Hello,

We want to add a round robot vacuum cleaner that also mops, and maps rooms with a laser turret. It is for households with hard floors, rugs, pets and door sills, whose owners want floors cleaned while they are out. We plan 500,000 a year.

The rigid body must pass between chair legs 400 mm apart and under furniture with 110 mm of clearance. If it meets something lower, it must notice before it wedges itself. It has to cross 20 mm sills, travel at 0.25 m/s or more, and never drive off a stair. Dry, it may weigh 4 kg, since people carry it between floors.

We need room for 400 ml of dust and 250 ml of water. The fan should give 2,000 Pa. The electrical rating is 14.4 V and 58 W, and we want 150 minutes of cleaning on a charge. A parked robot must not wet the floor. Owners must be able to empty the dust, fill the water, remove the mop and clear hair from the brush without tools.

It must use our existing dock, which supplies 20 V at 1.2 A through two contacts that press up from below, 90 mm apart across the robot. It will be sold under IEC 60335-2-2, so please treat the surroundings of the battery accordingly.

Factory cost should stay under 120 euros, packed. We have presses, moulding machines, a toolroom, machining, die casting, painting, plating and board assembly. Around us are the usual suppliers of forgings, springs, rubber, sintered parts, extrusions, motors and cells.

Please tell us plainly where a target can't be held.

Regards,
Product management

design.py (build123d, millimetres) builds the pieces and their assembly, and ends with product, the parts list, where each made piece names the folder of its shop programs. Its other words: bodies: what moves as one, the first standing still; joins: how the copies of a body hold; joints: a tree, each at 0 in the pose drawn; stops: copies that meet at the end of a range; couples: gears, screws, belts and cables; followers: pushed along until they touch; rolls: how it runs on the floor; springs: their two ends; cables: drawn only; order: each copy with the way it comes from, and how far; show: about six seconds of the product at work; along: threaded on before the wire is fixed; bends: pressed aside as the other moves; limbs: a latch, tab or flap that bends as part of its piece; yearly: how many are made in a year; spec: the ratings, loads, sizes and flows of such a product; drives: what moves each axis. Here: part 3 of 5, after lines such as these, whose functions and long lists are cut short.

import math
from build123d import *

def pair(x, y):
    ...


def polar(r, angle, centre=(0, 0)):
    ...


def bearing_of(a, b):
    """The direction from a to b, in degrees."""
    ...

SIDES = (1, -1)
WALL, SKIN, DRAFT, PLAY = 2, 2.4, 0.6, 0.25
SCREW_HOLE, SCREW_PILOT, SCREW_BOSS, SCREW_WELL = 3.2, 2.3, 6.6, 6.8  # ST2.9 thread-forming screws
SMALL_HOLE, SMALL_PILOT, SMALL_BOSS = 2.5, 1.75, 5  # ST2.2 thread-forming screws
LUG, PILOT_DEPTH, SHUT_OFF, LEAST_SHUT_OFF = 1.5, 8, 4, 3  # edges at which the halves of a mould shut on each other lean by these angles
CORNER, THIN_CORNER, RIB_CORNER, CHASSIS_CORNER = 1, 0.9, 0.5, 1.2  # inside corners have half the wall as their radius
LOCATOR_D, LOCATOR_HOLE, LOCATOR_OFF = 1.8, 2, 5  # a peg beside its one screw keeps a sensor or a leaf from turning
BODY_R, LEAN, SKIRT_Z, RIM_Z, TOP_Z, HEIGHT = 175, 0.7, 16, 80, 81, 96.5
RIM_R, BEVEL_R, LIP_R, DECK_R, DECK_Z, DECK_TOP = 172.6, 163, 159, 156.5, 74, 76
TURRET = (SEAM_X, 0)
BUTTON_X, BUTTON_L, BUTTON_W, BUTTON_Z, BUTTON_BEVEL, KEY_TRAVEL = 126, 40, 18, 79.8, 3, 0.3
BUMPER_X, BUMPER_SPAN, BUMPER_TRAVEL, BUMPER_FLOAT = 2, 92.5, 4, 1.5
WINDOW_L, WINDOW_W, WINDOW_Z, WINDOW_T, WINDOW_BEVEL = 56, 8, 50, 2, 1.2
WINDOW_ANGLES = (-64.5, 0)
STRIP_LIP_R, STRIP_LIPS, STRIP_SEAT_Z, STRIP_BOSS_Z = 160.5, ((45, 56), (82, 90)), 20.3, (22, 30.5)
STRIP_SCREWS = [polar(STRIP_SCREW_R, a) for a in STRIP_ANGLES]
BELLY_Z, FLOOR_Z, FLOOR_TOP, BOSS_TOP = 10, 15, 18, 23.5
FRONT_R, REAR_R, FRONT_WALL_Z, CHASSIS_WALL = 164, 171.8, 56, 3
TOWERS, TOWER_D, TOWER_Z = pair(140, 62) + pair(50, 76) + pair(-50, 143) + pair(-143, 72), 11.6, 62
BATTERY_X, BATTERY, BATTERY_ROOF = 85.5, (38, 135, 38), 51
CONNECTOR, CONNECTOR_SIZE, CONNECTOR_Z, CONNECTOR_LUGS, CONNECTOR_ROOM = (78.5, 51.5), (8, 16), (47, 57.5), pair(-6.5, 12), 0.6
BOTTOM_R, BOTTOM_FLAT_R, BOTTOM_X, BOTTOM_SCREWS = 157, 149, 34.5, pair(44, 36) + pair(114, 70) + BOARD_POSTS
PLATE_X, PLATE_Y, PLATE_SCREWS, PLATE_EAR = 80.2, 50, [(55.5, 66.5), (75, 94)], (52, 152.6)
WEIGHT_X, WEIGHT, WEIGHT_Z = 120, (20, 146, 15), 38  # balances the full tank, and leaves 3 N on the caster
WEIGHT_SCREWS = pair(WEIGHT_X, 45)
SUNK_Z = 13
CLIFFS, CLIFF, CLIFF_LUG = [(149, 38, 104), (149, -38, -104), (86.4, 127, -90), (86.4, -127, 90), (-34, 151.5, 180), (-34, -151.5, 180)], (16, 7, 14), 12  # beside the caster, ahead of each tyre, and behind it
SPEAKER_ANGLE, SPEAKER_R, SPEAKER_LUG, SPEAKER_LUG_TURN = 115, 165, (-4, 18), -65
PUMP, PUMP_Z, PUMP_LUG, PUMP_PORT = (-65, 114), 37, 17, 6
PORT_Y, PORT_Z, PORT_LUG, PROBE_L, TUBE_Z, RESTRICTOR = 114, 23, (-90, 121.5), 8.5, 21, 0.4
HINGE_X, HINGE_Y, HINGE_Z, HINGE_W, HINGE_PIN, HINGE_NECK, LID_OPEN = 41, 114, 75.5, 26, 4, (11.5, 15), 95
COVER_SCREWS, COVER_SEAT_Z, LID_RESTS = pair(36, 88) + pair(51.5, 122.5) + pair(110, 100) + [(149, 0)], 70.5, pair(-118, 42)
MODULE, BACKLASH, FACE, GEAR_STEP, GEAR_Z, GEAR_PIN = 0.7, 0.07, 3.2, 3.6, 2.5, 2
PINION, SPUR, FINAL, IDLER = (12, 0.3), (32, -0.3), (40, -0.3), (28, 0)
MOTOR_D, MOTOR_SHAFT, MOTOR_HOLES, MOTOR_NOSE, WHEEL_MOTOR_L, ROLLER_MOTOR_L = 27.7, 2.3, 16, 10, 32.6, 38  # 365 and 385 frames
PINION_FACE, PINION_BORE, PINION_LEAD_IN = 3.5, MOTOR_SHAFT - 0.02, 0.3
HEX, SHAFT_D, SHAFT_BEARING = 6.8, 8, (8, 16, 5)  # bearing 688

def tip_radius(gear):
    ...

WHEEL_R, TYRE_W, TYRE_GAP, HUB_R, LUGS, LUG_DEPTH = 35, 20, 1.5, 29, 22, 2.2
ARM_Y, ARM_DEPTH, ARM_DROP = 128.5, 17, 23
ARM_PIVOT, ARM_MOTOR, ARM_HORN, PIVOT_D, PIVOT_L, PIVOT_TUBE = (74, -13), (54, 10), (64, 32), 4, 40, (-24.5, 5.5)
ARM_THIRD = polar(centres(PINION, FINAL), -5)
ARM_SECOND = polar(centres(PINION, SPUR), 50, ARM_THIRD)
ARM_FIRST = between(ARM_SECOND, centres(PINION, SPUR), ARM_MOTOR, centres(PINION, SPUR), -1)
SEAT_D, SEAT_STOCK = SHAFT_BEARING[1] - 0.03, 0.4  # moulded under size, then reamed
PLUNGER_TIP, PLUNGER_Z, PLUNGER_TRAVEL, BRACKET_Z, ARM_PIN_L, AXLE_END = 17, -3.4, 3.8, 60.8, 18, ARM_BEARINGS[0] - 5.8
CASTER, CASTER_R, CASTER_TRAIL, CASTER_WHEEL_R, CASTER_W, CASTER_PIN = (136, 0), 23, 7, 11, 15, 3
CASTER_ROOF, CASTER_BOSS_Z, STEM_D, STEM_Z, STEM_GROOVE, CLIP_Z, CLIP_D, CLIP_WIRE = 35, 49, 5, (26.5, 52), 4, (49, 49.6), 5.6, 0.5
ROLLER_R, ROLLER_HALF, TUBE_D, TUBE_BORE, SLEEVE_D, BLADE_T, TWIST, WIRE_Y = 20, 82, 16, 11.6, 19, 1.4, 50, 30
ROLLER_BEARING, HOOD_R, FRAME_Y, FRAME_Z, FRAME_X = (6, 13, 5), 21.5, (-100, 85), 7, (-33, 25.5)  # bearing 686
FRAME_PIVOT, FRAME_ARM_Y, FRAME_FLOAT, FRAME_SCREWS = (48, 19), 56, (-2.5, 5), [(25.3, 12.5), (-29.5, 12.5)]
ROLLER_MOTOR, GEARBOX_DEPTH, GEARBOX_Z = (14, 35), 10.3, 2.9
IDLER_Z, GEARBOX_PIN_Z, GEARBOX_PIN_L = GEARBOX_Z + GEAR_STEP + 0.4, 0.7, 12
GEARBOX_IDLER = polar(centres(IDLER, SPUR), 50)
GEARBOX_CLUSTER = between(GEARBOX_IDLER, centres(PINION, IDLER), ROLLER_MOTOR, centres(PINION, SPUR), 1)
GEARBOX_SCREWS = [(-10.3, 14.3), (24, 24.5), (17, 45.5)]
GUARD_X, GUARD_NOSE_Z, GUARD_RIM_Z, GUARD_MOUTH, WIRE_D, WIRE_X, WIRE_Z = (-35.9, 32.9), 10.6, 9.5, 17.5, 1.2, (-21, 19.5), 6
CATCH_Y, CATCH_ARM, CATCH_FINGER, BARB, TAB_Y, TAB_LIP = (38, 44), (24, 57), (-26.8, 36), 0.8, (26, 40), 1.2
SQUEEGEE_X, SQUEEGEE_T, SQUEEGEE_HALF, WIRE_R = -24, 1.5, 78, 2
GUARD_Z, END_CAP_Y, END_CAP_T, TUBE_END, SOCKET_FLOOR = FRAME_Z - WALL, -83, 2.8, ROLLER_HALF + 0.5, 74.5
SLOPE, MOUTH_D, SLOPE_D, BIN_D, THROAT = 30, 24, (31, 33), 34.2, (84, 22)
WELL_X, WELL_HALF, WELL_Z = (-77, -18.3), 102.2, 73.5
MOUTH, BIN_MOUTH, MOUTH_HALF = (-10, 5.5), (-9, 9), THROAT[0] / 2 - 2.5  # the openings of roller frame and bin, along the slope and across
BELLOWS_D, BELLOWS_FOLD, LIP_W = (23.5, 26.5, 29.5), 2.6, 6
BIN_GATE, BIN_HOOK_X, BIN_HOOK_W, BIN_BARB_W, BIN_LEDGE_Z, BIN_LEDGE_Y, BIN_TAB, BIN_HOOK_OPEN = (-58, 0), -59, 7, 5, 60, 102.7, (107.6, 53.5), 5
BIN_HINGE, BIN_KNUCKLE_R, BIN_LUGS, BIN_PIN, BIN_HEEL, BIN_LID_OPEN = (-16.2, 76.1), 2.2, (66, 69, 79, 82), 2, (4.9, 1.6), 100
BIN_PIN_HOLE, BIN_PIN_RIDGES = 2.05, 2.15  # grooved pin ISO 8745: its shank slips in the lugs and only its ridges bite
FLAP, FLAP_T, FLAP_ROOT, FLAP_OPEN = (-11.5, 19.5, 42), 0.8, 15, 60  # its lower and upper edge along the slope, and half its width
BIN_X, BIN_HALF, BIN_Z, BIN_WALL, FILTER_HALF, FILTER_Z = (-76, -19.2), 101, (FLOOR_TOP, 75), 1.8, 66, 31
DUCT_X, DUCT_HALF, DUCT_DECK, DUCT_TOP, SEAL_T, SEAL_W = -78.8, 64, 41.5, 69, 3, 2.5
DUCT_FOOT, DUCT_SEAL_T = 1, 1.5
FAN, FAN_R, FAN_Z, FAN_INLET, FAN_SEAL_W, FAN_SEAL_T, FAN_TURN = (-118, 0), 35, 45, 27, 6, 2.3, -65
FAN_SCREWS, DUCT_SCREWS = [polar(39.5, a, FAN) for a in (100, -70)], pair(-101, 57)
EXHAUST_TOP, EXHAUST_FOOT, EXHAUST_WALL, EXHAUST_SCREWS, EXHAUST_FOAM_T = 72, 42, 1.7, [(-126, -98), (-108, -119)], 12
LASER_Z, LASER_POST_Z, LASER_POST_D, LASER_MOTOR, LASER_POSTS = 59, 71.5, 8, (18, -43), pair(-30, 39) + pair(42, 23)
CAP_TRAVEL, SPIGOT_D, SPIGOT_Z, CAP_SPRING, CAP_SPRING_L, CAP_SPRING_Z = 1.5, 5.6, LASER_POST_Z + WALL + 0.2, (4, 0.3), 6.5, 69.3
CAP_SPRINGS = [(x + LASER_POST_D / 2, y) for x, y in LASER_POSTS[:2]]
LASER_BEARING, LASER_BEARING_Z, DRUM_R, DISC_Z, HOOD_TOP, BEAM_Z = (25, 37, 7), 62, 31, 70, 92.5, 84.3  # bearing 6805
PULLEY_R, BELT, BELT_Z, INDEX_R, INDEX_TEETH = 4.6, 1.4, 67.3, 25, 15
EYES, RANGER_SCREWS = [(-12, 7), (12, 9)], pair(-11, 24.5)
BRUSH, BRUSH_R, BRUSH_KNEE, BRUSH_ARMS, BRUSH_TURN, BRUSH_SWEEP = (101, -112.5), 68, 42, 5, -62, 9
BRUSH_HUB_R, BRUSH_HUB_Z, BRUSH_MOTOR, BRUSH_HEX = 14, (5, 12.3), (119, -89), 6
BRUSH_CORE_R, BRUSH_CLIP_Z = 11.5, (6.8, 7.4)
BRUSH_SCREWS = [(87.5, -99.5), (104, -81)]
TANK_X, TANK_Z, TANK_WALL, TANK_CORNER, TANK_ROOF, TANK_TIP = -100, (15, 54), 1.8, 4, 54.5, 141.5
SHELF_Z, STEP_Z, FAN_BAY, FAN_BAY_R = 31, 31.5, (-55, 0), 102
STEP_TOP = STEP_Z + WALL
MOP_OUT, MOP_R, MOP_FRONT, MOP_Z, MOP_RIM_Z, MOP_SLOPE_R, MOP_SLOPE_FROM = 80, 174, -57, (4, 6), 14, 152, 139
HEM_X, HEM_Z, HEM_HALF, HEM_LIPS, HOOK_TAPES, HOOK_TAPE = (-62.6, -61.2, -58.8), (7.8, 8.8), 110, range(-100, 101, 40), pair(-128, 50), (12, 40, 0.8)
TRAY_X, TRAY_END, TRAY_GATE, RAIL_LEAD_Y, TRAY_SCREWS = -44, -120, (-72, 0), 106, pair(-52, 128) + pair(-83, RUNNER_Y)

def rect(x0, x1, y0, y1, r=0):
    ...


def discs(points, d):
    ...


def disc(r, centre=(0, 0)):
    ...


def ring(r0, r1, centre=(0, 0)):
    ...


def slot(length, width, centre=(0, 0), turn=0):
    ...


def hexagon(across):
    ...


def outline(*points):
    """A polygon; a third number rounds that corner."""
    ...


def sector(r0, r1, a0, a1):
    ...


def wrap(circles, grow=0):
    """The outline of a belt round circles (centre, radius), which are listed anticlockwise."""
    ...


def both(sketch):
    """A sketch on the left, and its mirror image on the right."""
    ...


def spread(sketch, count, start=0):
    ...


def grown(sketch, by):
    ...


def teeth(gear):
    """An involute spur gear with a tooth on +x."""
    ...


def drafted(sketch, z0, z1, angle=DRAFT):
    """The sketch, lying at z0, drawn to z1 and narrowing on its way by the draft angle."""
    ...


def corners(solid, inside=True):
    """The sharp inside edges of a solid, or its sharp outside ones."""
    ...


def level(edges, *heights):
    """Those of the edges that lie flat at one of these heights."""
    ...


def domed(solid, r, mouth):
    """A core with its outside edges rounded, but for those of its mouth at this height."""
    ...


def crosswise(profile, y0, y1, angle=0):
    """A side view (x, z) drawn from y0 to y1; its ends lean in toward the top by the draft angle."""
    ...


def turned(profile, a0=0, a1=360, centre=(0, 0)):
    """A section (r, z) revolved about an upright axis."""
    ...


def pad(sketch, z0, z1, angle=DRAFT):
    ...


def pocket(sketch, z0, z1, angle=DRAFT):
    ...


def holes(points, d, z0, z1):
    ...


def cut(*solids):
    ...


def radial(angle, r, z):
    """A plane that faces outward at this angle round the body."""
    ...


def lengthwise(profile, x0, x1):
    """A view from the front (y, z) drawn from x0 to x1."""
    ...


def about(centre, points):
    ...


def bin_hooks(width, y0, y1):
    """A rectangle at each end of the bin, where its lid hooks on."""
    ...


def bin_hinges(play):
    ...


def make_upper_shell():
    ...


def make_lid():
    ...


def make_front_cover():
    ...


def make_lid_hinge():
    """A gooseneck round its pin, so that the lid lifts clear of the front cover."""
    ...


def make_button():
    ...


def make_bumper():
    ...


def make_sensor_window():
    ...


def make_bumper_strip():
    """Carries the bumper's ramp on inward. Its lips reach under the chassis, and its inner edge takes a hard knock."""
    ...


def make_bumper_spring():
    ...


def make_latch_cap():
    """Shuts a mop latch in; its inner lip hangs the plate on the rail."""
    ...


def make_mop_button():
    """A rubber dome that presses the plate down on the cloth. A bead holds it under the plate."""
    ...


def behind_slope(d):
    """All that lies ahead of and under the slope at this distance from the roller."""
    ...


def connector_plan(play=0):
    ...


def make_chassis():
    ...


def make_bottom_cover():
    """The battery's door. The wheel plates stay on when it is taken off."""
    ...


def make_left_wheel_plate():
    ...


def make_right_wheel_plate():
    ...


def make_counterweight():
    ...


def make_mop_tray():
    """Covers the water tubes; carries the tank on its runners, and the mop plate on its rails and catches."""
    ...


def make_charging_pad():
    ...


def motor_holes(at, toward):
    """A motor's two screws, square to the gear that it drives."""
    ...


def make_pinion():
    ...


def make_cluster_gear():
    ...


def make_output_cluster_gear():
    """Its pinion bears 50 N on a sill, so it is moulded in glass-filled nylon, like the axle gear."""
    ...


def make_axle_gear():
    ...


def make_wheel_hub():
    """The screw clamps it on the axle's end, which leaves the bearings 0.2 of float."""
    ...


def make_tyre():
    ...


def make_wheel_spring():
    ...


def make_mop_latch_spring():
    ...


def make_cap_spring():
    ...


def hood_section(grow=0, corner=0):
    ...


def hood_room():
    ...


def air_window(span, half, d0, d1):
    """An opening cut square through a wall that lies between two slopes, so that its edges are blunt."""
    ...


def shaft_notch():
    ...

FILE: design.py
def make_roller_frame():
    x, z = FRAME_PIVOT
    root, flange = FRAME_X[1], FRAME_Z + WALL
    arm = outline((root - 1, flange), (root, flange), (root + 5.5, z - 4), (x, z - 4), (x, z + 4), (root - 1, z + 4)) + disc(4, FRAME_PIVOT)
    blades = both(rect(0, x + 5, FRAME_ARM_Y - 1.5, FRAME_ARM_Y + 1.5))
    with BuildPart() as p:
        add(crosswise(hood_section(WALL), *FRAME_Y, DRAFT))
        add(crosswise(rect(*FRAME_X, FRAME_Z, flange), *FRAME_Y, DRAFT))
        for end, r in ((0, CORNER), (-1, RIB_CORNER)):  # the guard's tabs leave less room in front
            fillet(level(corners(p.part), flange).sort_by(Axis.X)[end], r)
        for sx, sz in FRAME_SCREWS:
            pad(rect(sx - 2.7, sx + 2.7, FRAME_Y[1] - 9, FRAME_Y[1]), FRAME_Z + WALL, sz + 2.8)
        cut(crosswise(outline((root, flange), (root + 3, flange), (root + 3, flange + 1.8)), FRAME_Y[1] - 9, FRAME_Y[1]))
        pocket(both(rect(FRAME_X[0], CATCH_FINGER[0] - 1, CATCH_ARM[0] - 1.2, CATCH_FINGER[1])), FRAME_Z, flange + CORNER, 0)  # room for a fingertip at the guard's catches
        pad(both(rect(HOOD_R + 1, root, FRAME_ARM_Y - 1.7, FRAME_ARM_Y + 1.7)), flange, z + 4)
        add([drafted(blades, z, end) & crosswise(arm, *FRAME_Y) for end in (FRAME_Z, z + 5)])
        for side in SIDES:
            add(crosswise(disc(PIVOT_D / 2, FRAME_PIVOT), *sorted((side * FRAME_ARM_Y, side * (FRAME_ARM_Y + 7.5)))))
        cut(hood_room(), shaft_notch())
        cut(air_window(MOUTH, MOUTH_HALF, MOUTH_D - WALL, MOUTH_D))  # set low, so that it stays inside the throat's lip as the frame rises
        cut(crosswise(discs(FRAME_SCREWS, SMALL_PILOT), FRAME_Y[1] - 8, FRAME_Y[1]))
    return p.part

def gearbox_plan(grow=0):
    spur = tip_radius(SPUR) + 0.8
    return wrap([((0, 0), spur), (GEARBOX_IDLER, tip_radius(IDLER) + 0.8), (ROLLER_MOTOR, 12), (GEARBOX_CLUSTER, spur)], grow)


def gearbox_case(seat):
    ears = [(x, z - ROLLER_R) for x, z in FRAME_SCREWS]
    with BuildPart() as p:
        pad(gearbox_plan(WALL) + wrap([((0, 2), 12), (ears[0], 3)]) + wrap([((0, 2), 12), (ears[1], 3)]), 0, WALL, 1)
        pad(gearbox_plan(WALL - 0.1), WALL, GEARBOX_DEPTH, 1)
        cut(domed(drafted(gearbox_plan(0.15), GEARBOX_DEPTH, WALL, 1), CORNER, GEARBOX_DEPTH))
        pad(disc(SHAFT_BEARING[1] / 2 + 2), WALL, 1 + SHAFT_BEARING[2])
        pad(discs(GEARBOX_SCREWS, SMALL_BOSS), WALL, GEARBOX_DEPTH)
        pad(disc(2.4, GEARBOX_CLUSTER), WALL, GEARBOX_Z - 0.2)
        pad(disc(2.2, GEARBOX_IDLER), WALL, IDLER_Z - 0.2)
        holes([(0, 0)], seat, 1, GEARBOX_DEPTH)
        holes([(0, 0)], SHAFT_BEARING[1] - 2, 0, 1)
        holes([GEARBOX_CLUSTER, GEARBOX_IDLER], GEAR_PIN - 0.02, GEARBOX_PIN_Z, GEARBOX_DEPTH)
        holes([ROLLER_MOTOR], MOTOR_NOSE + 0.5, 0, WALL)
        holes(motor_holes(ROLLER_MOTOR, GEARBOX_CLUSTER), 2.7, 0, WALL)
        holes(GEARBOX_SCREWS, SMALL_PILOT, GEARBOX_DEPTH - PILOT_DEPTH, GEARBOX_DEPTH)
        holes(ears, SMALL_HOLE, 0, WALL)
        mirror(about=Plane.XZ, mode=Mode.REPLACE)
    return p.part


def make_gearbox_case():
    return gearbox_case(SEAT_D)


def make_gearbox_lid():
    with BuildPart() as p:
        pad(gearbox_plan(WALL), GEARBOX_DEPTH, GEARBOX_DEPTH + WALL, 0)
        pad(discs([GEARBOX_CLUSTER, GEARBOX_IDLER], 4.8), GEARBOX_DEPTH + WALL, GEARBOX_DEPTH + WALL + 1.5, 5)
        holes([GEARBOX_CLUSTER, GEARBOX_IDLER], GEAR_PIN + 0.1, GEARBOX_DEPTH, GEARBOX_PIN_Z + GEARBOX_PIN_L + 0.15)
        for at, d in (([(0, 0)], 5.7), (GEARBOX_SCREWS, SMALL_HOLE)):
            holes(at, d, GEARBOX_DEPTH, GEARBOX_DEPTH + WALL)
        mirror(about=Plane.XZ, mode=Mode.REPLACE)
    return p.part


def make_idler_gear():
    with BuildPart() as p:
        extrude(teeth(IDLER), FACE)
        holes([(0, 0)], GEAR_PIN + 0.2, 0, FACE)
    return p.part


def make_roller_gear():
    low = GEARBOX_Z + GEAR_STEP
    with BuildPart() as p:
        pad(teeth(SPUR), low, low + FACE, 0)
        pad(disc(2.75), low + FACE, GEARBOX_DEPTH + WALL, 0)
        pad(disc(SHAFT_D / 2 + 0.9), low, 1 + SHAFT_BEARING[2], 0)
        pad(disc(SHAFT_D / 2 - 0.01), low, 0, 0)
        pad(hexagon(HEX), 0, -9)
        chamfer(p.edges().group_by(Axis.Z)[0], 0.6)
        pocket(disc(1.6), GEARBOX_DEPTH + WALL, -7)
    return p.part


def make_roller_tube():
    """A hexagon socket at the driven end, and a bearing seat with a shoulder at the other."""
    with BuildPart() as p:
        pad(disc(TUBE_D / 2), -ROLLER_HALF, TUBE_END, 0)
        pocket(disc(TUBE_BORE / 2), -ROLLER_HALF, SOCKET_FLOOR - WALL, 0.5)
        holes([(0, 0)], ROLLER_BEARING[1] - 0.04, -ROLLER_HALF, ROLLER_BEARING[2] - ROLLER_HALF)
        pocket(hexagon(HEX + 0.2), TUBE_END, SOCKET_FLOOR, 0.5)
    return p.part


def chevron(section):
    """A row along the roller that twists one way to the middle and back, and is notched for the guard wires."""
    with BuildPart() as p:
        start = (Rot(0, 0, TWIST / 2) * section).face()
        for way in SIDES:
            add(Solid.extrude_linear_with_rotation(start, (0, 0, 0), (0, 0, way * (ROLLER_HALF - 2)), -way * TWIST))
            pocket(ring(ROLLER_R - WIRE_Z - 1.5, ROLLER_R + 1), way * WIRE_Y - 2, way * WIRE_Y + 2, 0)
    return p.part


def make_roller_blades():
    blade = chevron(rect(SLEEVE_D / 2 - 0.7, ROLLER_R - 0.05, -BLADE_T / 2, BLADE_T / 2))
    with BuildPart() as p:
        extrude(Rot(0, 0, 60) * ring(TUBE_D / 2, SLEEVE_D / 2), ROLLER_HALF - 1.5, both=True)
        with PolarLocations(0, 2):
            add(blade)
    return p.part


def make_bristle_row():
    return chevron(sector(SLEEVE_D / 2, ROLLER_R - 0.1, -7, 7))


def make_roller_cap():
    with BuildPart() as p:
        pad(hood_section(-0.15, 2 * CORNER), 0, END_CAP_T, 0)
        pad(disc(4, (0, ROLLER_R)), 0, -1, 0)
        pad(disc(ROLLER_BEARING[0] / 2 + 0.02, (0, ROLLER_R)), -1, -1 - ROLLER_BEARING[2], 0)
        chamfer(p.edges().group_by(Axis.Z)[0], 0.4)
        holes([(0, ROLLER_R)], 2.6, END_CAP_T, -4)
    return p.part


def catch_slots():
    """They free the guard's two catches."""
    (tip, root), edge, (finger_x, finger_y) = CATCH_ARM, FRAME_X[0] - 0.3, CATCH_FINGER
    return both(rect(edge, edge + BARB + 0.7, tip, root) + rect(edge, finger_x, tip - 1.2, finger_y) + rect(GUARD_X[0] - 1, edge, tip - 1.2, tip))


def tab_windows():
    return both(rect(FRAME_X[1] - TAB_LIP - 0.2, FRAME_X[1] + 0.4, TAB_Y[0] - 0.2, TAB_Y[1] + 0.2))


def guard_ramp(lift):
    return [(FRAME_X[1] + 1, GUARD_Z + lift), (GUARD_X[1], GUARD_NOSE_Z + lift)]


def make_roller_guard():
    """Two fixed tabs hook over the frame's flange in front, and two finger catches click over it behind. Its nose is a ramp."""
    back, edge, front, top = GUARD_X[0], FRAME_X[0] - 0.3, FRAME_X[1] + 0.3, FRAME_Z + WALL + 0.05
    side = outline((back, GUARD_Z), *guard_ramp(0), (GUARD_X[1], GUARD_NOSE_Z + 2.3), (front + 0.3, FRAME_Z), (back, FRAME_Z))
    barb = outline((back + 0.1, GUARD_RIM_Z - 1), (edge - 0.1, GUARD_RIM_Z - 1), (edge - 0.1, top), (FRAME_X[0] + BARB, top), (FRAME_X[0] + BARB, top + 0.4), (edge - 0.2, top + 2.2), (back + 0.6, top + 2.2))
    tab = outline((front, FRAME_Z - 1), (front + 2.2, FRAME_Z), (front + 2.1, top + 1.9), (FRAME_X[1] - TAB_LIP, top + 1.9), (FRAME_X[1] - TAB_LIP, top + 0.3), (front, top + 0.1))
    with BuildPart() as p:
        add(crosswise(side, FRAME_Y[0], FRAME_Y[1] - 0.5))
        pad(rect(back, edge, FRAME_Y[0], FRAME_Y[1] - 0.5), FRAME_Z, GUARD_RIM_Z)
        pocket(rect(-GUARD_MOUTH, GUARD_MOUTH, -ROLLER_HALF, ROLLER_HALF - 1, 2), GUARD_Z, FRAME_Z, 0)
        for end in (GUARD_Z, GUARD_RIM_Z):
            pocket(catch_slots(), WIRE_Z, end, -DRAFT)
        add([crosswise(profile, *sorted(side * y for y in span), 1) for profile, span in ((barb, CATCH_Y), (tab, TAB_Y)) for side in SIDES])
        pocket(tab_windows(), GUARD_Z, top + 0.1)
        spigot = rect(-24.8, GUARD_MOUTH - 0.5, FRAME_Y[0] + WALL + 0.3, END_CAP_Y - END_CAP_T - 0.1)
        pad(spigot, FRAME_Z, FRAME_Z + 8)  # fills the hood's end: it locates the guard and locks the roller's end cap
        cut(domed(drafted(grown(spigot, -1.7), FRAME_Z + 8, FRAME_Z), CORNER, FRAME_Z + 8))
        beds = rect(GUARD_MOUTH, HOOD_R - 0.1, -WIRE_Y - 3, WIRE_Y + 3) + both(rect(WIRE_X[0] - 1, -GUARD_MOUTH, WIRE_Y - 3, WIRE_Y + 3))
        for way in SIDES:
            pad(beds, WIRE_Z, WIRE_Z + way * 1.6, 0)
        pocket(rect(SQUEEGEE_X - SQUEEGEE_T / 2, SQUEEGEE_X + SQUEEGEE_T / 2, -SQUEEGEE_HALF, SQUEEGEE_HALF), GUARD_Z, FRAME_Z, 0)
        cut(make_guard_wire())
    return p.part


def squeegee_section():
    """A blade with a head above the guard and a barb below it."""
    t = SQUEEGEE_T / 2
    half = [(t, GUARD_Z - 1.5), (t + 0.4, GUARD_Z), (t, GUARD_Z), (t, FRAME_Z), (t + 0.6, FRAME_Z), (t + 0.6, FRAME_Z + 1)]
    return [(-t, 0.1), (-t + 0.6, 0.1), (t, 2.5), *half, *[(-x, z) for x, z in half[::-1]]]


def make_squeegee():
    with BuildPart() as p:
        extrude(outline(*squeegee_section()), SQUEEGEE_HALF, both=True)
    return p.part


def make_guard_wire():
    """One U of wire, whose two legs cross the mouth."""
    (tip, back), y = WIRE_X, WIRE_Y
    with BuildPart() as p:
        with BuildLine(Plane.XY.offset(WIRE_Z)) as path:
            FilletPolyline((tip, -y), (back, -y), (back, y), (tip, y), radius=WIRE_R)
        with BuildSketch(Plane((tip, -y, WIRE_Z), z_dir=(1, 0, 0))):
            Circle(WIRE_D / 2)
        sweep(path=path.line)
    return p.part


# Air path


def throat_form(*stations):
    """A solid through the throat's section at each station (distance from the roller, grown by)."""
    length, width = THROAT
    with BuildPart() as p:
        loft([Pos(0, 0, d) * rect(-width / 2 - by, width / 2 + by, -length / 2 - by, length / 2 + by, 6 + by) for d, by in stations], ruled=True)
    return p.part


def throat_bore():
    lip, waist, root = BELLOWS_D
    return throat_form((lip, -0.8), (waist, -BELLOWS_FOLD - 0.8), (root, -1), (SLOPE_D[1] + 0.5, -1), (BIN_D + 0.55, LIP_W - 0.6))


def make_throat():
    """A bellows whose front lip slides on the floating roller frame, and whose flared rear lip seals on the bin."""
    (length, width), (lip, waist, root) = THROAT, BELLOWS_D
    with BuildPart() as p:
        add(throat_form((lip, 0), (waist, -BELLOWS_FOLD), (root, 0), (SLOPE_D[1], 0), (BIN_D - 0.15, LIP_W), (BIN_D + 0.55, LIP_W)))
        pad(both(rect(-4, 4, length / 2 - 0.5, length / 2 + 0.9)), root, SLOPE_D[0] - 0.1, 0)  # snap behind the chassis wall
        cut(throat_bore())
    return p.part


def bin_form(inset):
    plan = rect(BIN_X[0] + inset, BIN_X[1] - inset, inset - BIN_HALF, BIN_HALF - inset, 4 - inset)
    return domed(drafted(plan, BIN_Z[0] + inset, BIN_Z[1], -DRAFT) - behind_slope(BIN_D + inset), THIN_CORNER + BIN_WALL - inset, BIN_Z[1])


def filter_notch():
    return drafted(rect(BIN_X[0] - 3, BIN_X[0] + 3, -FILTER_HALF - 0.1, FILTER_HALF + 0.1), FILTER_Z, BIN_Z[1] + 1, -0.5)


def make_bin():
    with BuildPart() as p:
        add(bin_form(0))
        cut(bin_form(BIN_WALL), filter_notch())
        cut(air_window(BIN_MOUTH, MOUTH_HALF, BIN_D, BIN_D + BIN_WALL))
        pad(both(rect(BIN_X[0] + 3.6, BIN_X[0] + 5.8, FILTER_HALF + 0.3, FILTER_HALF + 7)), BIN_Z[0] + 1, BIN_Z[1] - 12)  # guide the filter
        wall, top, (x, z) = BIN_X[1], BIN_Z[1], BIN_HINGE
        wedge = outline((wall - 0.5, top), (WELL_X[1] + 0.5, top), (WELL_X[1] + 0.4, top - 9), (wall + 0.3, top - 18.5), (wall - 0.5, top - 18.5))
        gusset = outline((wall - 0.5, top - 8), (wall + 0.4, top - 8), polar(BIN_KNUCKLE_R, -30, BIN_HINGE), BIN_HINGE, (x - BIN_KNUCKLE_R, z), (x - BIN_KNUCKLE_R, top), (wall - 0.5, top))
        lug = disc(BIN_KNUCKLE_R, BIN_HINGE) + gusset
        for side in SIDES:
            add(crosswise(wedge, *sorted((side * 56, side * 58))))  # wedges the bin back in its well, and so squeezes the filter's foam
            add([crosswise(lug, *sorted(side * y for y in span)) for span in (BIN_LUGS[:2], BIN_LUGS[2:])])
        cut(crosswise(disc(BIN_PIN_HOLE / 2, BIN_HINGE), -BIN_HALF, BIN_HALF))
        pad(bin_hooks(BIN_HOOK_W, BIN_HALF, BIN_LEDGE_Y), BIN_Z[1], BIN_LEDGE_Z)
    return p.part


def barb_windows():
    """One over each barb of the lid. Three of its sides lean; the fourth is a groove in the hook."""
    catch, top, groove = BIN_LEDGE_Z - 0.1, BIN_Z[1] + BIN_WALL, BIN_LEDGE_Y + 0.55
    window = drafted(bin_hooks(BIN_BARB_W + 0.4, BIN_LEDGE_Y - BARB - 0.2, groove), catch, top, -LEAST_SHUT_OFF)
    return window & drafted(rect(*BIN_X, -groove, groove), top, catch)


def make_bin_flap():
    """Glued along its upper edge inside the bin. The air lifts it, and it falls shut when the fan stops."""
    low, high, half = FLAP
    with BuildPart() as p:
        add(on_slope() * drafted(rect(low, high, -half, half, 2), BIN_D + BIN_WALL, BIN_D + BIN_WALL + FLAP_T, 0))
    return p.part


def on_slope():
    """x runs up the slope, and z along the throat."""
    return Location((0, 0, ROLLER_R), (0, SLOPE - 90, 0))


def make_bin_lid():
    """Hinged in front. A sprung hook with a finger tab at each end holds it shut, so that the bin can be lifted by it."""
    top, lean = BIN_Z[1], (BIN_Z[1] - BIN_Z[0]) * math.tan(math.radians(DRAFT))
    plan = lambda inset: rect(BIN_X[0] - lean + inset, BIN_X[1] + lean - inset, inset - lean - BIN_HALF, BIN_HALF + lean - inset, 4 + lean - inset)
    x, arm, catch, (tab_y, tab_z) = sum(BIN_X) / 2 + 5, BIN_LEDGE_Y + 0.2, BIN_LEDGE_Z - 0.1, BIN_TAB
    hook = [(BIN_HALF, top), (arm, top), (arm + 0.15, catch - 2.4), (tab_y - 1.2, tab_z), (tab_y, tab_z + 0.9), (arm + 1.7, catch - 1.6), (arm + 1.5, top + BIN_WALL), (BIN_HALF, top + BIN_WALL)]
    barb = [(arm + 0.5, catch), (BIN_LEDGE_Y - BARB, catch), (BIN_LEDGE_Y - BARB, catch - 0.5), (arm + 0.2, catch - 2.4), (arm + 0.5, catch - 2.4)]
    tail, crown = BIN_HINGE[0] - 24, BIN_HINGE[1] + BIN_KNUCKLE_R
    heel = Pos(*BIN_HINGE) * rect(0, BIN_HEEL[0], -BIN_HEEL[1], 1.2)  # meets the bin's wall when the lid is open
    strap = outline((tail, top), (BIN_HINGE[0], top), (BIN_HINGE[0], crown), (BIN_X[1] - 3, crown), (tail, top + BIN_WALL))
    knuckle = disc(BIN_KNUCKLE_R, BIN_HINGE) + strap + heel
    with BuildPart() as p:
        pad(plan(0) - bin_hinges(PLAY), top, top + BIN_WALL, 0)
        pad(plan(BIN_WALL + PLAY) - plan(BIN_WALL + PLAY + 1.4) - rect(-100, BIN_X[0] + 10, -FILTER_HALF - 4, FILTER_HALF + 4), top, top - 4)
        for side in SIDES:
            for profile, half in ((hook, BIN_HOOK_W), (barb, BIN_BARB_W / 2)):
                add(lengthwise(outline(*[(side * y, z) for y, z in profile]), BIN_HOOK_X - half, BIN_HOOK_X + half))
            add(crosswise(knuckle, *sorted((side * (BIN_LUGS[1] + PLAY), side * (BIN_LUGS[2] - PLAY)))))
        cut(crosswise(disc(BIN_PIN / 2 + 0.1, BIN_HINGE), -BIN_HALF, BIN_HALF))
        cut(barb_windows())
        pad(both(rect(x - 13, x + 13, 3, 27, 6)), top, top - 12, 3)  # two finger wells
        fillet(level(corners(p.part), top).filter_by_position(Axis.X, x - 15, x + 15).filter_by_position(Axis.Y, -30, 30), THIN_CORNER)
        cut(domed(drafted(both(rect(x - 11.2, x + 11.2, 4.8, 25.2, 4.2)), top + BIN_WALL, top - 10.2, 3), THIN_CORNER, top + BIN_WALL))
    return p.part


def duct_corners(inset, front):
    half = DUCT_HALF + WALL - inset
    left = [(front, half), (-106 + inset, half, 6), (-132 + inset, 46 - inset, 6), (-146 + inset, 15, 6)]
    return left + [(x, -y, *r) for x, y, *r in left[::-1]]


def duct_form(inset):
    half, front, foot = DUCT_HALF + WALL - inset, DUCT_X + 5 * inset, STEP_TOP + DUCT_FOOT
    high = rect(-94 + inset, front, -half, half) - disc(FAN_R + 0.8 + inset, FAN)
    return drafted(outline(*duct_corners(inset, front)), foot, DUCT_DECK + WALL - inset) + drafted(high, foot, DUCT_TOP + WALL - inset)


def duct_seal_corners():
    return duct_corners(-0.8, DUCT_X - 0.1) + duct_corners(WALL + 0.8, DUCT_X - 0.1)[::-1]


def make_duct_seal():
    with BuildPart() as p:
        extrude(outline(*duct_seal_corners()), DUCT_SEAL_T, dir=(0, 0, 1))
    return p.part


def by_fan(sketch):
    return Pos(*FAN) * Rot(0, 0, FAN_TURN) * sketch


def make_fan_duct():
    with BuildPart() as p:
        add(duct_form(0))
        fillet(level(corners(p.part), DUCT_DECK + WALL), CORNER)
        cut(domed(duct_form(WALL), CORNER, STEP_TOP + DUCT_FOOT))
        pad(by_fan(rect(39.6, 41.6, 0.2 - FAN_R, -17)) & outline(*duct_corners(0.2, DUCT_X)), DUCT_DECK + WALL, FAN_Z - 0.1, 0)  # shuts the gap under the fan's outlet
        holes([FAN], FAN_INLET, DUCT_DECK, DUCT_DECK + WALL)
        holes(FAN_SCREWS + DUCT_SCREWS, SCREW_HOLE, DUCT_DECK, DUCT_DECK + WALL)
    return p.part


def exhaust_form(inset):
    """From the fan's outlet over the tank's roof to the vents; it is open toward the vents, and stands on the fan duct, the foam and the roof."""
    mouth = [polar(off, FAN_TURN - 90, polar(40, FAN_TURN, FAN)) for off in (38, 14)]
    plan = grown(outline(*mouth, (TANK_X - 0.5, -72), (TANK_X - 0.5, -170), (-190, -62)), -inset - 0.01)
    return drafted(plan, EXHAUST_FOOT, EXHAUST_TOP - inset, LEAST_SHUT_OFF)


def exhaust_end(inset=0):
    """The duct ends just inside the rear wall."""
    return drafted(disc(REAR_R + 0.9 - inset), DUCT_DECK, DECK_Z, LEAST_SHUT_OFF)


def exhaust_notch():
    return drafted(by_fan(rect(30, 46, -FAN_R - 0.4, -16.5)), DUCT_DECK, FAN_Z + 18.3)


def make_exhaust_duct():
    with BuildPart() as p:
        add(exhaust_form(0) & exhaust_end())
        cut(domed(exhaust_form(EXHAUST_WALL), THIN_CORNER, EXHAUST_FOOT), exhaust_notch())
        pocket(disc(BODY_R) - disc(FAN_BAY_R - 3.7, FAN_BAY), DUCT_DECK, TANK_ROOF + WALL)
        pocket(outline(*duct_corners(-0.2, DUCT_X)), DUCT_DECK, DUCT_DECK + WALL + 0.05, 0)
        holes(TOWERS[-1:], SCREW_BOSS + 1, EXHAUST_TOP - EXHAUST_WALL, EXHAUST_TOP)
        holes(EXHAUST_SCREWS, SMALL_HOLE, EXHAUST_TOP - EXHAUST_WALL, EXHAUST_TOP)
    return p.part


def exhaust_foam_corners():
    """It fills the pit between the fan duct and the wall of the fan bay: it is the exhaust's floor, and damps its noise."""
    side, flank = DUCT_HALF + WALL, [(x, y) for x, y, *_ in duct_corners(0, DUCT_X)[-3:-1]]
    rear = polar(1.5, bearing_of(*flank), flank[0])
    wall = [polar(FAN_BAY_R - 3.6, a, FAN_BAY) for a in range(210, 246, 7)]
    return [(wall[-1][0], -side), (*flank[1], 6), rear, *wall]


def make_exhaust_foam():
    with BuildPart() as p:
        extrude(outline(*exhaust_foam_corners()), EXHAUST_FOAM_T, dir=(0, 0, 1))
    return p.part


def filter_seal_plan():
    low, high = STEP_TOP, DUCT_TOP
    return (-DUCT_HALF - SEAL_W, DUCT_HALF + SEAL_W, low - SEAL_W, high + SEAL_W), (-DUCT_HALF, DUCT_HALF, low, high)


def make_filter_seal():
    outer, inner = filter_seal_plan()
    with BuildPart() as p:
        extrude(rect(*outer, 2) - rect(*inner, 2), SEAL_T)
    return p.part


def make_fan_seal():
    with BuildPart() as p:
        extrude(ring(FAN_INLET / 2, FAN_INLET / 2 + FAN_SEAL_W), FAN_SEAL_T)
    return p.part


# Laser unit


def make_laser_base():
    top, bore = LASER_Z + WALL, LASER_BEARING[0] / 2
    tray = lambda grow: wrap([((0, 0), DRUM_R + 3.7), (LASER_MOTOR, 12.7)], grow)
    with BuildPart() as p:
        plan = tray(1.8)
        for at in LASER_POSTS:
            plan += wrap([((0, 0), 22), (at, 4.5)])
        (x, y), reach, half = CAP_SPRINGS[0], CAP_SPRING_L + 1.8, CAP_SPRING[0] / 2 + 0.15
        trough = lambda y0, y1: both(rect(x - 3, x + reach, y + y0, y + y1))
        pad(plan + trough(-10, half + 1.6), LASER_Z, top, 1)
        room = both(rect(x, x + CAP_SPRING_L + 0.2, y - half, y + half) + rect(x, x + reach, y - 1.25, y + 1.25))
        pad(trough(-half - 1.3, half + 1.3) - room, top, LASER_POST_Z - 0.2, 0.5)  # each spring of the cap waits in a trough, whose end is slotted for the cap's tab
        pad(trough(-0.65, 0.65), top, CAP_SPRING_Z - CAP_SPRING[0] / 2 - 0.05, 0.5)
        pad(tray(1.7), top, DISC_Z - 1, 1.5)
        cut(domed(drafted(tray(0.2), DISC_Z - 1, top, 1.5), THIN_CORNER, DISC_Z - 1))
        pad(discs(LASER_POSTS, LASER_POST_D), top, LASER_POST_Z)
        pad(discs(LASER_POSTS, SPIGOT_D), LASER_POST_Z, SPIGOT_Z, 0)  # the screws seat on these, and leave the cap free to slide
        pad(disc(bore + 1.6), top, LASER_BEARING_Z, 3)
        pad(disc(bore - 0.05), top, LASER_BEARING_Z + LASER_BEARING[2], 0)
        chamfer([e for e in p.edges().filter_by(GeomType.CIRCLE) if abs(e.radius - bore + 0.05) < 0.01 and e.arc_center.Z > LASER_BEARING_Z + 1], 0.4)
        pocket(disc(bore - 2.2), LASER_Z, DISC_Z)
        pocket(discs(LASER_POSTS, SCREW_HOLE + 0.2), SPIGOT_Z, LASER_Z)
        holes([LASER_MOTOR], 6.4, LASER_Z, top)
        holes(motor_holes(LASER_MOTOR, (0, 0)), 2.2, LASER_Z, top)
        pocket(rect(-INDEX_R - 3.55, -INDEX_R + 3.55, -2.05, 2.05), LASER_Z, top, 0)
    return p.part


def make_laser_rotor():
    seat, top = LASER_BEARING[1] / 2 + 0.05, DISC_Z + WALL
    with BuildPart() as p:
        pad(disc(DRUM_R + 2), DISC_Z, top, 0)
        pad(ring(DRUM_R - 1.8, DRUM_R), DISC_Z, LASER_BEARING_Z + 1.5)
        pad(ring(seat - 1.4, seat + 2.2), DISC_Z, LASER_BEARING_Z)
        fillet(corners(p.part), THIN_CORNER)
        holes([(0, 0)], 2 * seat, LASER_BEARING_Z, LASER_BEARING_Z + LASER_BEARING[2])
        index = spread(sector(INDEX_R - 0.7, INDEX_R + 0.7, -6, 6), INDEX_TEETH) - sector(INDEX_R - 1, INDEX_R + 1, 0, 7)
        pad(index, DISC_Z, LASER_BEARING_Z + 2)  # one tooth of half the width marks the head's zero
        pad(ring(8.04, 9.6), DISC_Z, DISC_Z - 3, 0)
        fillet(level(corners(p.part), DISC_Z).filter_by(lambda e: (e @ 0.5 - (0, 0, DISC_Z)).length > 9), RIB_CORNER)  # the coil's seat stays square
        pad(ring(DRUM_R - 1.9, DRUM_R - 0.6), top, top + 1.2, 0)
        fillet(level(corners(p.part), top).sort_by(SortBy.LENGTH)[0], THIN_CORNER)
        pad(discs(RANGER_SCREWS, SMALL_BOSS), top, top + 5)
        holes(RANGER_SCREWS, SMALL_PILOT, DISC_Z + 1, top + 5)
        holes([(0, 0)], 5, DISC_Z, top)
    return p.part


def make_laser_hood():
    low = DISC_Z + WALL
    with BuildPart() as p:
        pad(disc(DRUM_R + 1.4), low, HOOD_TOP)
        fillet(p.edges().group_by(Axis.Z)[-1], 2)
        cut(domed(drafted(disc(DRUM_R - 0.4), low, HOOD_TOP - 1.8), THIN_CORNER, low))
        for y, d in EYES:
            cut(radial(0, 0, BEAM_Z) * drafted(disc(d / 2, (y, 0)), 20, 40, 0))
    return p.part


def make_laser_pulley():
    low, top, r = BELT_Z - BELT / 2 - 0.1, BELT_Z + BELT / 2 + 0.1, PULLEY_R
    with BuildPart() as p:
        add(turned(outline((0.98, low - 3.4), (2.6, low - 3.4), (2.6, low - 1.2), (r + 1.4, low - 1.2), (r + 1.4, low - 0.3), (r, low), (r, top), (r + 1.4, top + 0.3), (r + 1.4, top + 1.2), (0.98, top + 1.2))))
    return p.part


def make_laser_belt():
    wheels = [((0, 0), DRUM_R), (LASER_MOTOR, PULLEY_R)]
    with BuildPart() as p:
        extrude(wrap(wheels, BELT) - wrap(wheels), BELT / 2, both=True)
    return p.part


# Bought units


def brushed_motor(length, d=MOTOR_D, shaft=MOTOR_SHAFT, nose=MOTOR_NOSE, thread=2.5):
    with BuildPart() as p:
        pad(disc(d / 2), 0, -length, 0)
        fillet(p.edges().filter_by(GeomType.CIRCLE), 1)
        pad(disc(nose / 2), 0, WALL, 0)
        holes([(0, 0)], shaft + 0.1, WALL, -length)
        holes([(way * MOTOR_HOLES / 2, 0) for way in SIDES], thread, 0, -4)
    return p.part


def make_wheel_motor():
    back = -WHEEL_MOTOR_L
    with BuildPart() as p:
        add(brushed_motor(WHEEL_MOTOR_L))
        pad(ring(2, MOTOR_D / 2 - 1), back, back - 1.6, 0)  # Hall board and its two sockets
        pad(rect(-5, 5, 8, 12) + rect(-5, 5, -12, -8), back - 1.6, back - 5, 0)
    return p.part


def make_wheel_rotor():
    back = -WHEEL_MOTOR_L
    with BuildPart() as p:
        pad(disc(MOTOR_SHAFT / 2), GEAR_Z + PINION_FACE, back - 5.5, 0)
        pad(disc(7), back - 2.5, back - 5.5, 0)  # eight-pole magnet
    return p.part


def make_roller_motor():
    with BuildPart() as p:
        add(brushed_motor(ROLLER_MOTOR_L))
        pad(both(rect(-1.4, 1.4, 9.7, 10.3)), -ROLLER_MOTOR_L, -ROLLER_MOTOR_L - 2, 0)
    return p.part


def pin(d, z0, z1):
    with BuildPart() as p:
        pad(disc(d / 2), z0, z1, 0)
        chamfer(p.edges().filter_by(GeomType.CIRCLE), d / 10)
    return p.part


def make_bin_pin():
    length, root = BIN_LUGS[-1] - BIN_LUGS[0], BIN_PIN / 2 - 0.02
    end = length - 0.3
    ridge = crosswise(outline((root, length / 2), (BIN_PIN_RIDGES / 2, end), (root, end)), -0.15, 0.15)
    with BuildPart() as p:
        add(pin(BIN_PIN, 0, length))
        with PolarLocations(0, 3):
            add(ridge)
    return p.part


def make_brush_drive():
    at = lambda q: (q[0] - BRUSH[0], q[1] - BRUSH[1])
    with BuildPart() as p:
        pad(wrap([((0, 0), 12), (at(BRUSH_MOTOR), 12.5)]), FLOOR_TOP + 0.2, 29, 0)
        pad(disc(12.2, at(BRUSH_MOTOR)), 29, 55, 0)
        fillet(p.edges().group_by(Axis.Z)[-1], 1)
        for screw, near in zip(BRUSH_SCREWS, ((0, 0), at(BRUSH_MOTOR))):
            pad(wrap([(near, 8), (at(screw), 3)]), BOSS_TOP, BOSS_TOP + LUG, 0)
        pad(disc(5.5), FLOOR_TOP + 0.2, FLOOR_Z - 1, 0)
        holes([(0, 0)], 7.1, 0, 25)
        holes([at(q) for q in BRUSH_SCREWS], SMALL_HOLE, BOSS_TOP, BOSS_TOP + LUG)
    return p.part


def make_brush_shaft():
    low, top = BRUSH_HUB_Z
    with BuildPart() as p:
        pad(disc(3.5), top, 24.9, 0)
        pad(hexagon(BRUSH_HEX), top, low + 3.6, 0)
        pad(disc(STEM_D / 2), low + 3.6, low + 0.3, 0)
        chamfer(p.edges().group_by(Axis.Z)[0], 0.4)
        pocket(ring(STEM_GROOVE / 2, STEM_D), *BRUSH_CLIP_Z, 0)  # for the grip ring that holds the hub
    return p.part


def make_fan():
    lugs = [(x - FAN[0], y - FAN[1]) for x, y in FAN_SCREWS]
    scroll = lambda inset: disc(FAN_R - inset) + Rot(0, 0, FAN_TURN) * rect(0, 42 + inset, inset - FAN_R + 0.2, -17 - inset)
    with BuildPart() as p:
        pad(scroll(0), 0, 18, 0)
        fillet(p.edges().group_by(Axis.Z)[-1], 1.4)
        pad(disc(20), 18, 22, 8)
        pad(rect(-16, 16, -14, 14, 5), 22, 23.6, 0)  # driver board and its socket
        pad(rect(-5, 5, -13, -8) + disc(5), 23.6, 26.5, 0)
        for at in lugs:
            pad(wrap([((0, 0), 14), (at, 3.6)]), 0, LUG, 0)
            pad(disc(3.6, at), LUG, DUCT_DECK + WALL - FAN_Z, 0)
        pocket(scroll(1.6), 1.6, 16.4, 0)
        holes([(0, 0)], FAN_INLET, 0, 2)
        holes([(0, 0)], 3.1, 16, 24)
        holes(lugs, SCREW_HOLE, -2, LUG)
    return p.part


def make_impeller():
    with BuildPart() as p:
        pad(disc(28), 14.4, 15.6, 0)
        pad(spread(Pos(19.5, 0) * Rot(0, 0, 40) * rect(-9, 9, -0.5, 0.5), 9), 14.4, 3, 0)
        pad(disc(7), 14.4, 8, 25)
        pad(disc(1.5), 15.6, 23.5, 0)
    return p.part


def make_pump():
    """Along its own z, which lies across the robot; its ports point up."""
    foot = BOSS_TOP - PUMP_Z
    with BuildPart() as p:
        pad(disc(12) + rect(-9, 9, 0, 12, 1), -6, 6, 0)
        pad(rect(-6, 6, -5, 5, 1.5), -6, -30, 0)
        pad(rect(-PUMP_LUG - 2.6, PUMP_LUG + 2.6, foot, foot + LUG) + rect(-6, 6, foot, -10), -4, 4, 0)
        add(crosswise(discs([(way * PUMP_PORT, 0) for way in SIDES], 3), 11, 17))
        cut(crosswise(discs([(way * PUMP_PORT, 0) for way in SIDES], 1.6), 5, 17), crosswise(discs([(way * PUMP_LUG, 0) for way in SIDES], SMALL_HOLE), foot, foot + LUG))
        holes([(0, 0)], 20.4, -4, 6)
        holes([(0, 0)], 3.1, -10, -4)
    return p.part


def make_pump_rotor():
    with BuildPart() as p:
        pad(discs([polar(4.9, a) for a in (90, 210, 330)], 7.6), -2.6, 4, 0)
        pad(disc(7), -3.8, -2.6, 0)
        pad(disc(1.5), -9.9, -3.8, 0)
    return p.part


def make_water_probe():
    x, barb, peg = TANK_X + 0.65, PORT_LUG[0], PORT_LUG[1] - PORT_Y + LOCATOR_OFF
    along = lambda d, x0, x1: radial(0, 0, PORT_Z) * drafted(disc(d / 2), x0, x1, 0)
    with BuildPart() as p:
        add([along(3, x - PROBE_L + 1.5, x), along(9, x, x + 2), radial(0, 0, PORT_Z) * drafted(disc(1.5), x - PROBE_L + 1.5, x - PROBE_L, 17)])
        pad(rect(x + 2, barb + 3, -3, 3), PORT_Z - 3, PORT_Z + 3, 0)
        pad(slot(peg + 5.2, 5.2, (barb, peg / 2), 90), BOSS_TOP, BOSS_TOP + LUG, 0)
        holes([(barb, peg)], LOCATOR_HOLE, BOSS_TOP, BOSS_TOP + LUG)
        pad(disc(1.5, (barb, 0)), PORT_Z, PORT_Z + 10, 0)
        cut(along(1.6, x - PROBE_L, barb + 1))
        holes([(barb, 0)], 1.5, PORT_Z, PORT_Z + 10)
        holes([(barb, PORT_LUG[1] - PORT_Y)], SMALL_HOLE, BOSS_TOP, BOSS_TOP + LUG)
    return p.part


def tube_fitting(through):
    """The restrictor in its leg resists fifty times as much as the tube between the outlets, which so get the same share."""
    with BuildPart() as p:
        add(crosswise(disc(1.5), -7 if through else 0, 7))
        Box(4, 4, 4)
        pad(disc(1.5), 0, -8, 0)
        cut(crosswise(disc(0.8), -7 if through else -1, 7))
        holes([(0, 0)], RESTRICTOR, 0, -8)
    return p.part


def make_battery():
    x, y, z = BATTERY
    with BuildPart() as p:
        add(crosswise(rect(-x / 2, x / 2, 0, z, 9.2), -y / 2, y / 2))  # eight 18650 cells, 4S2P
        fillet(p.edges().filter_by(Axis.Y, reverse=True), 1)
        pocket(Pos(-BATTERY_X, 0) * connector_plan(0.1), z, CONNECTOR_Z[0] - BELLY_Z - WALL - CONNECTOR_ROOM, 0)  # its five-way socket, in which the blades never bottom
    return p.part


def make_battery_connector():
    lugs, (x, y) = about(CONNECTOR, CONNECTOR_LUGS), CONNECTOR
    with BuildPart() as p:
        pad(connector_plan(), *CONNECTOR_Z, 0)
        pad(rect(lugs[0][0] - 2.6, x - 2.5, lugs[1][1] - 2.6, lugs[0][1] + 2.6, 1), CONNECTOR_Z[1], CONNECTOR_Z[1] + LUG, 0)
        holes(lugs, SMALL_HOLE, CONNECTOR_Z[1], CONNECTOR_Z[1] + LUG)
    return p.part


def make_filter():
    low, top, rear = FILTER_Z, BIN_Z[1], BIN_X[0] - 0.6
    with BuildPart() as p:
        pad(rect(rear, rear + 9, -FILTER_HALF, FILTER_HALF) + rect(BIN_X[0] + 1.8, BIN_X[0] + 3.5, -FILTER_HALF - 3, FILTER_HALF + 3), low, top, 0)
        with BuildSketch(mode=Mode.PRIVATE) as pleats:
            with Locations((rear + 4.5, 0)), GridLocations(0, 5, 1, 25):
                Rectangle(10, 3.6)
        pocket(pleats.sketch, low + 3, top - 6, 0)
    return p.part


def sensor(body, z0, z1):
    """A moulded sensor with a lug, whose screw stands at the origin and whose peg behind it."""
    with BuildPart() as p:
        pad(body, z0, z1, 0)
        pad(slot(2 * LOCATOR_OFF + 4, 5.2), 0, LUG, 0)
        holes([(0, 0)], SMALL_HOLE, 0, LUG)
        holes([(-LOCATOR_OFF, 0)], LOCATOR_HOLE, 0, LUG)
    return p.part


def make_cliff_sensor():
    length, width, height = CLIFF
    low = FLOOR_Z - BOSS_TOP + 0.8
    with BuildPart() as p:
        pad(rect(-CLIFF_LUG - length / 2, -CLIFF_LUG + length / 2, -width / 2, width / 2, 0.5), low, low + height, 0)
        pad(slot(12, 5.2, (-3.4, 0)), 0, LUG, 0)
        holes([(0, 0)], SMALL_HOLE, 0, LUG)
        pad(discs([(-CLIFF_LUG + way * 4, 0) for way in SIDES], 5), low, low - 0.7, 30)
    return p.part


def make_wall_sensor():
    return sensor(rect(3.6, 8, -5.5, 5.5, 1), 0, 13)


def make_dock_receiver():
    return sensor(rect(4, 12, -10, 10, 2), 0, 11)


def make_bin_sensor():
    """Feels the magnet in the filter's frame, so that the fan runs only with bin and filter in."""
    return sensor(rect(4, 20, -3, 3, 1), 0, 8)


def along_plunger(d, x0, x1):
    return radial(0, 0, PLUNGER_Z) * drafted(disc(d / 2), x0, x1, 0)

def make_microswitch():
    """The horn of a wheel arm presses its plunger in the last two degrees of the drop; a third one feels the turret's cap."""
    face = PLUNGER_TIP - PLUNGER_TRAVEL - 1
    with BuildPart() as p:
        add(sensor(rect(3.2, face, -2.9, 2.9), PLUNGER_Z - 1.6, LUG))
        cut(along_plunger(2.1, face - 2, face), along_plunger(2.8, face - 2.6 - PLUNGER_TRAVEL, face - 2))
    return p.part


def make_switch_plunger():
    collar = PLUNGER_TIP - PLUNGER_TRAVEL - 3
    with BuildPart() as p:
        add([along_plunger(2, collar, PLUNGER_TIP), along_plunger(2.7, collar - 0.6, collar)])
    return p.part


def make_speaker():
    x, y = SPEAKER_LUG
    with BuildPart() as p:
        add(radial(0, 0, 13) * drafted(disc(15), 0, 3, 0))
        add(radial(0, 0, 13) * drafted(disc(8), -3, 0, 0))
        pad(wrap([((1, 7), 1.8), ((x, y), 2.6)]), 0, LUG, 0)
        holes([SPEAKER_LUG], SMALL_HOLE, 0, LUG)
        holes([polar(LOCATOR_OFF, SPEAKER_LUG_TURN, SPEAKER_LUG)], LOCATOR_HOLE, 0, LUG)
    return p.part


def light_gate(length, width, height, gap, floor):
    with BuildPart() as p:
        extrude(rect(-length / 2, length / 2, -width / 2, width / 2), height)
        pocket(rect(-length, length, -gap / 2, gap / 2), floor, height, 0)
    return p.part


def make_bump_sensor():
    """Its slot lies level and opens forward, so that the bumper's blade may swing and float in it. The beam stands at the origin."""
    with BuildPart() as p:
        add(crosswise(rect(-7.5, 2.5, 0, 10) - rect(-4, 3, 2.5, 7.5), -3, 3))
    return p.part


def make_hook_tape():
    length, width, thickness = HOOK_TAPE
    with BuildPart() as p:
        extrude(rect(-length / 2, length / 2, -width / 2, width / 2, 2), thickness)
    return p.part


def make_key_switch():
    with BuildPart() as p:
        extrude(rect(-3, 3, -3, 3), 3.5)
        holes([(0, 0)], 3.6, 3.5, 2.5 - KEY_TRAVEL)
    return p.part


def make_ranger():
    low = DISC_Z + WALL + 5
    with BuildPart() as p:
        pad(rect(-16, 18, -20, 20, 3), low, HOOD_TOP - 3, 0)
        pad(slot(2 * RANGER_SCREWS[0][1] + 5, 5, (RANGER_SCREWS[0][0], 0), 90), low, low + LUG, 0)
        for y, d in EYES:
            add(radial(0, 0, BEAM_Z) * drafted(disc(d / 2 - 0.5, (y, 0)), 17, 25, 0))
        holes(RANGER_SCREWS, SMALL_HOLE, low, low + LUG)
    return p.part


def make_laser_link():
    with BuildPart() as p:
        pad(disc(16), LASER_Z, LASER_Z - 1.2, 0)
        pad(ring(2.5, LASER_BEARING[0] / 2 - 2.25), LASER_Z, DISC_Z - 4)
    return p.part


def bearing_ring(size, inner):
    bore, outside, width = size
    wall = 0.32 * (outside - bore) / 2
    with BuildPart() as p:
        extrude(ring(bore / 2, bore / 2 + wall) if inner else ring(bore / 2 + wall + 0.1, outside / 2), width)
    return p.part


def pan_screw(d, length, head, height, point=0):
    with BuildPart() as p:
        add(turned(outline((0, -length), (d / (10 if point else 2), -length), *([(d / 2, point - length)] if point else []), (d / 2, 0), (head / 2, 0), (head / 2, height, height / 2), (0, height))))
        pocket(rect(-d / 2, d / 2, -d / 9, d / 9) + rect(-d / 9, d / 9, -d / 2, d / 2), height, height * 0.4, 0)
    return p.part


def tapping_screw(d, length):
    return pan_screw(d, length, 1.9 * d, 0.83 * d, 0.8 * d)


def make_caster_pin():
    return pin(CASTER_PIN, 0, 20)


def make_grip_ring():
    with BuildPart() as p:
        add(turned(disc(CLIP_WIRE / 2, ((CLIP_D - CLIP_WIRE) / 2, 0)), 25, 335))
    return p.part


# Places


def up(at, z=0, turn=0):
    return Location((*at, z), (0, 0, turn))


def down(at, z):
    return Location((*at, z), (180, 0, 0))


def outward(side, at, y, turn=0):
    """A piece whose own z points to the robot's left (1) or right (-1), at (x, z) and this far out."""
    x, z = polar(1, turn)
    return Plane((at[0], side * y, at[1]), x_dir=(x, 0, z), z_dir=(0, side, 0)).location


def on_arm(side, at=(0, 0), out=0, turn=0):
    return outward(side, (at[0], WHEEL_R + at[1]), ARM_Y + out, turn)


def on_gearbox(at=(0, 0), out=0, turn=0):
    return outward(1, (at[0], ROLLER_R + at[1]), FRAME_Y[1] + out, turn)


def phases(train):
    """How far each gear is turned to mesh, from the motor to the output. train, from the output back to the motor: (axis, its teeth, the teeth that it drives)."""
    at, turn, turns = (0, 0), 0, []
    for axis, driver, driven in train:
        way = bearing_of(at, axis)
        at, turn = axis, way + 180 - 180 / driver[0] - (turn - way) * driven[0] / driver[0]
        turns.insert(0, turn)
    return turns


WHEEL_TRAIN = [(ARM_THIRD, PINION, FINAL), (ARM_SECOND, PINION, SPUR), (ARM_FIRST, PINION, SPUR), (ARM_MOTOR, PINION, SPUR)]
ROLLER_TRAIN = [(GEARBOX_IDLER, IDLER, SPUR), (GEARBOX_CLUSTER, PINION, IDLER), (ROLLER_MOTOR, PINION, SPUR)]
WHEEL_PHASES, ROLLER_PHASES = phases(WHEEL_TRAIN), phases(ROLLER_TRAIN)
LASER_MOTOR_AT = about(TURRET, [LASER_MOTOR])[0]
CASTER_AXLE = (CASTER[0] - CASTER_TRAIL, CASTER_WHEEL_R)

if __name__ == "__main__":
    home, bumper, drawn_out, turret = Location(), up((BUMPER_X, 0)), up((-MOP_OUT, 0)), up(TURRET)
    tiny, small, screw = tapping_screw(2.2, 6.5), tapping_screw(2.2, 9.5), tapping_screw(2.9, 9.5)
    shell_screw, weight_screw, motor_screw, laser_screw = tapping_screw(2.9, 13), tapping_screw(2.9, 22), pan_screw(2.5, 5, 5, 2.1), pan_screw(2, 4, 4, 1.6)
    turret_screw, cap_spring, bin_pin, hook_tape = pan_screw(2.9, 22, 8, 2.2, 2.3), make_cap_spring(), make_bin_pin(), make_hook_tape()
    inner_ring, outer_ring = bearing_ring(SHAFT_BEARING, True), bearing_ring(SHAFT_BEARING, False)
    pinion, cluster, output_cluster, axle, hub, tyre = make_pinion(), make_cluster_gear(), make_output_cluster_gear(), make_axle_gear(), make_wheel_hub(), make_tyre()
    motor, rotor, wheel_spring, switch, switch_plunger = make_wheel_motor(), make_wheel_rotor(), make_wheel_spring(), make_microswitch(), make_switch_plunger()
    gear_pin, short_pin, pivot_pin = pin(GEAR_PIN, 0, ARM_PIN_L), pin(GEAR_PIN, 0, GEARBOX_PIN_L), pin(PIVOT_D, 0, PIVOT_L)
    hinge, window, leaf, contact, cliff = make_lid_hinge(), make_sensor_window(), make_bumper_spring(), make_charging_pad(), make_cliff_sensor()
    key, plunger, fork = make_key_switch(), pin(3.5, 2.5, 5), make_bump_sensor()
    bristles, cap, dome, latch_spring = make_bristle_row(), make_latch_cap(), make_mop_button(), make_mop_latch_spring()
    pump = outward(-1, (PUMP[0], PUMP_Z), -PUMP[1])
    laser_motor = up(LASER_MOTOR_AT, LASER_Z, bearing_of(LASER_MOTOR, (0, 0)) + 90)
    assembly = Compound(children=[
        home * make_chassis(),  # Chassis-1
        home * make_upper_shell(),  # Upper shell-1
        *[down(q, TOWER_Z - WALL) * shell_screw for q in TOWERS],  # Shell screw
        home * make_front_cover(),  # Front cover-1
        *[down(q, COVER_SEAT_Z - WALL) * small for q in COVER_SCREWS],  # Cover screw
        home * make_lid(),  # Lid-1
        *[outward(-1, (HINGE_X, HINGE_Z), -side * HINGE_Y) * hinge for side in SIDES],  # Lid hinge
        home * make_button(),  # Button-1
        home * make_bottom_cover(),  # Bottom cover-1
        *[down(q, SUNK_Z) * screw for q in BOTTOM_SCREWS],  # Bottom screw
        home * make_left_wheel_plate(),  # Left wheel plate-1
        home * make_right_wheel_plate(),  # Right wheel plate-1
        *[down(q, SUNK_Z) * screw for at in PLATE_SCREWS for q in pair(*at)],  # Plate screw
        *[down(q, SUNK_Z) * small for q in pair(*PLATE_EAR)],  # Ear screw
        up((WEIGHT_X, 0), WEIGHT_Z) * make_counterweight(),  # Counterweight-1
        *[up(q, WEIGHT_Z + WEIGHT[2]) * weight_screw for q in WEIGHT_SCREWS],  # Weight screw
        home * make_mop_tray(),  # Mop tray-1
        *[down(q, SUNK_Z) * screw for q in TRAY_SCREWS],  # Tray screw

        bumper * make_bumper(),  # Bumper-1
        bumper * make_bumper_strip(),  # Bumper strip-1
        *[bumper * down(q, STRIP_SEAT_Z) * small for q in STRIP_SCREWS],  # Strip screw
        *[bumper * up((0, 0), WINDOW_Z, a) * window for a in WINDOW_ANGLES],  # Sensor window
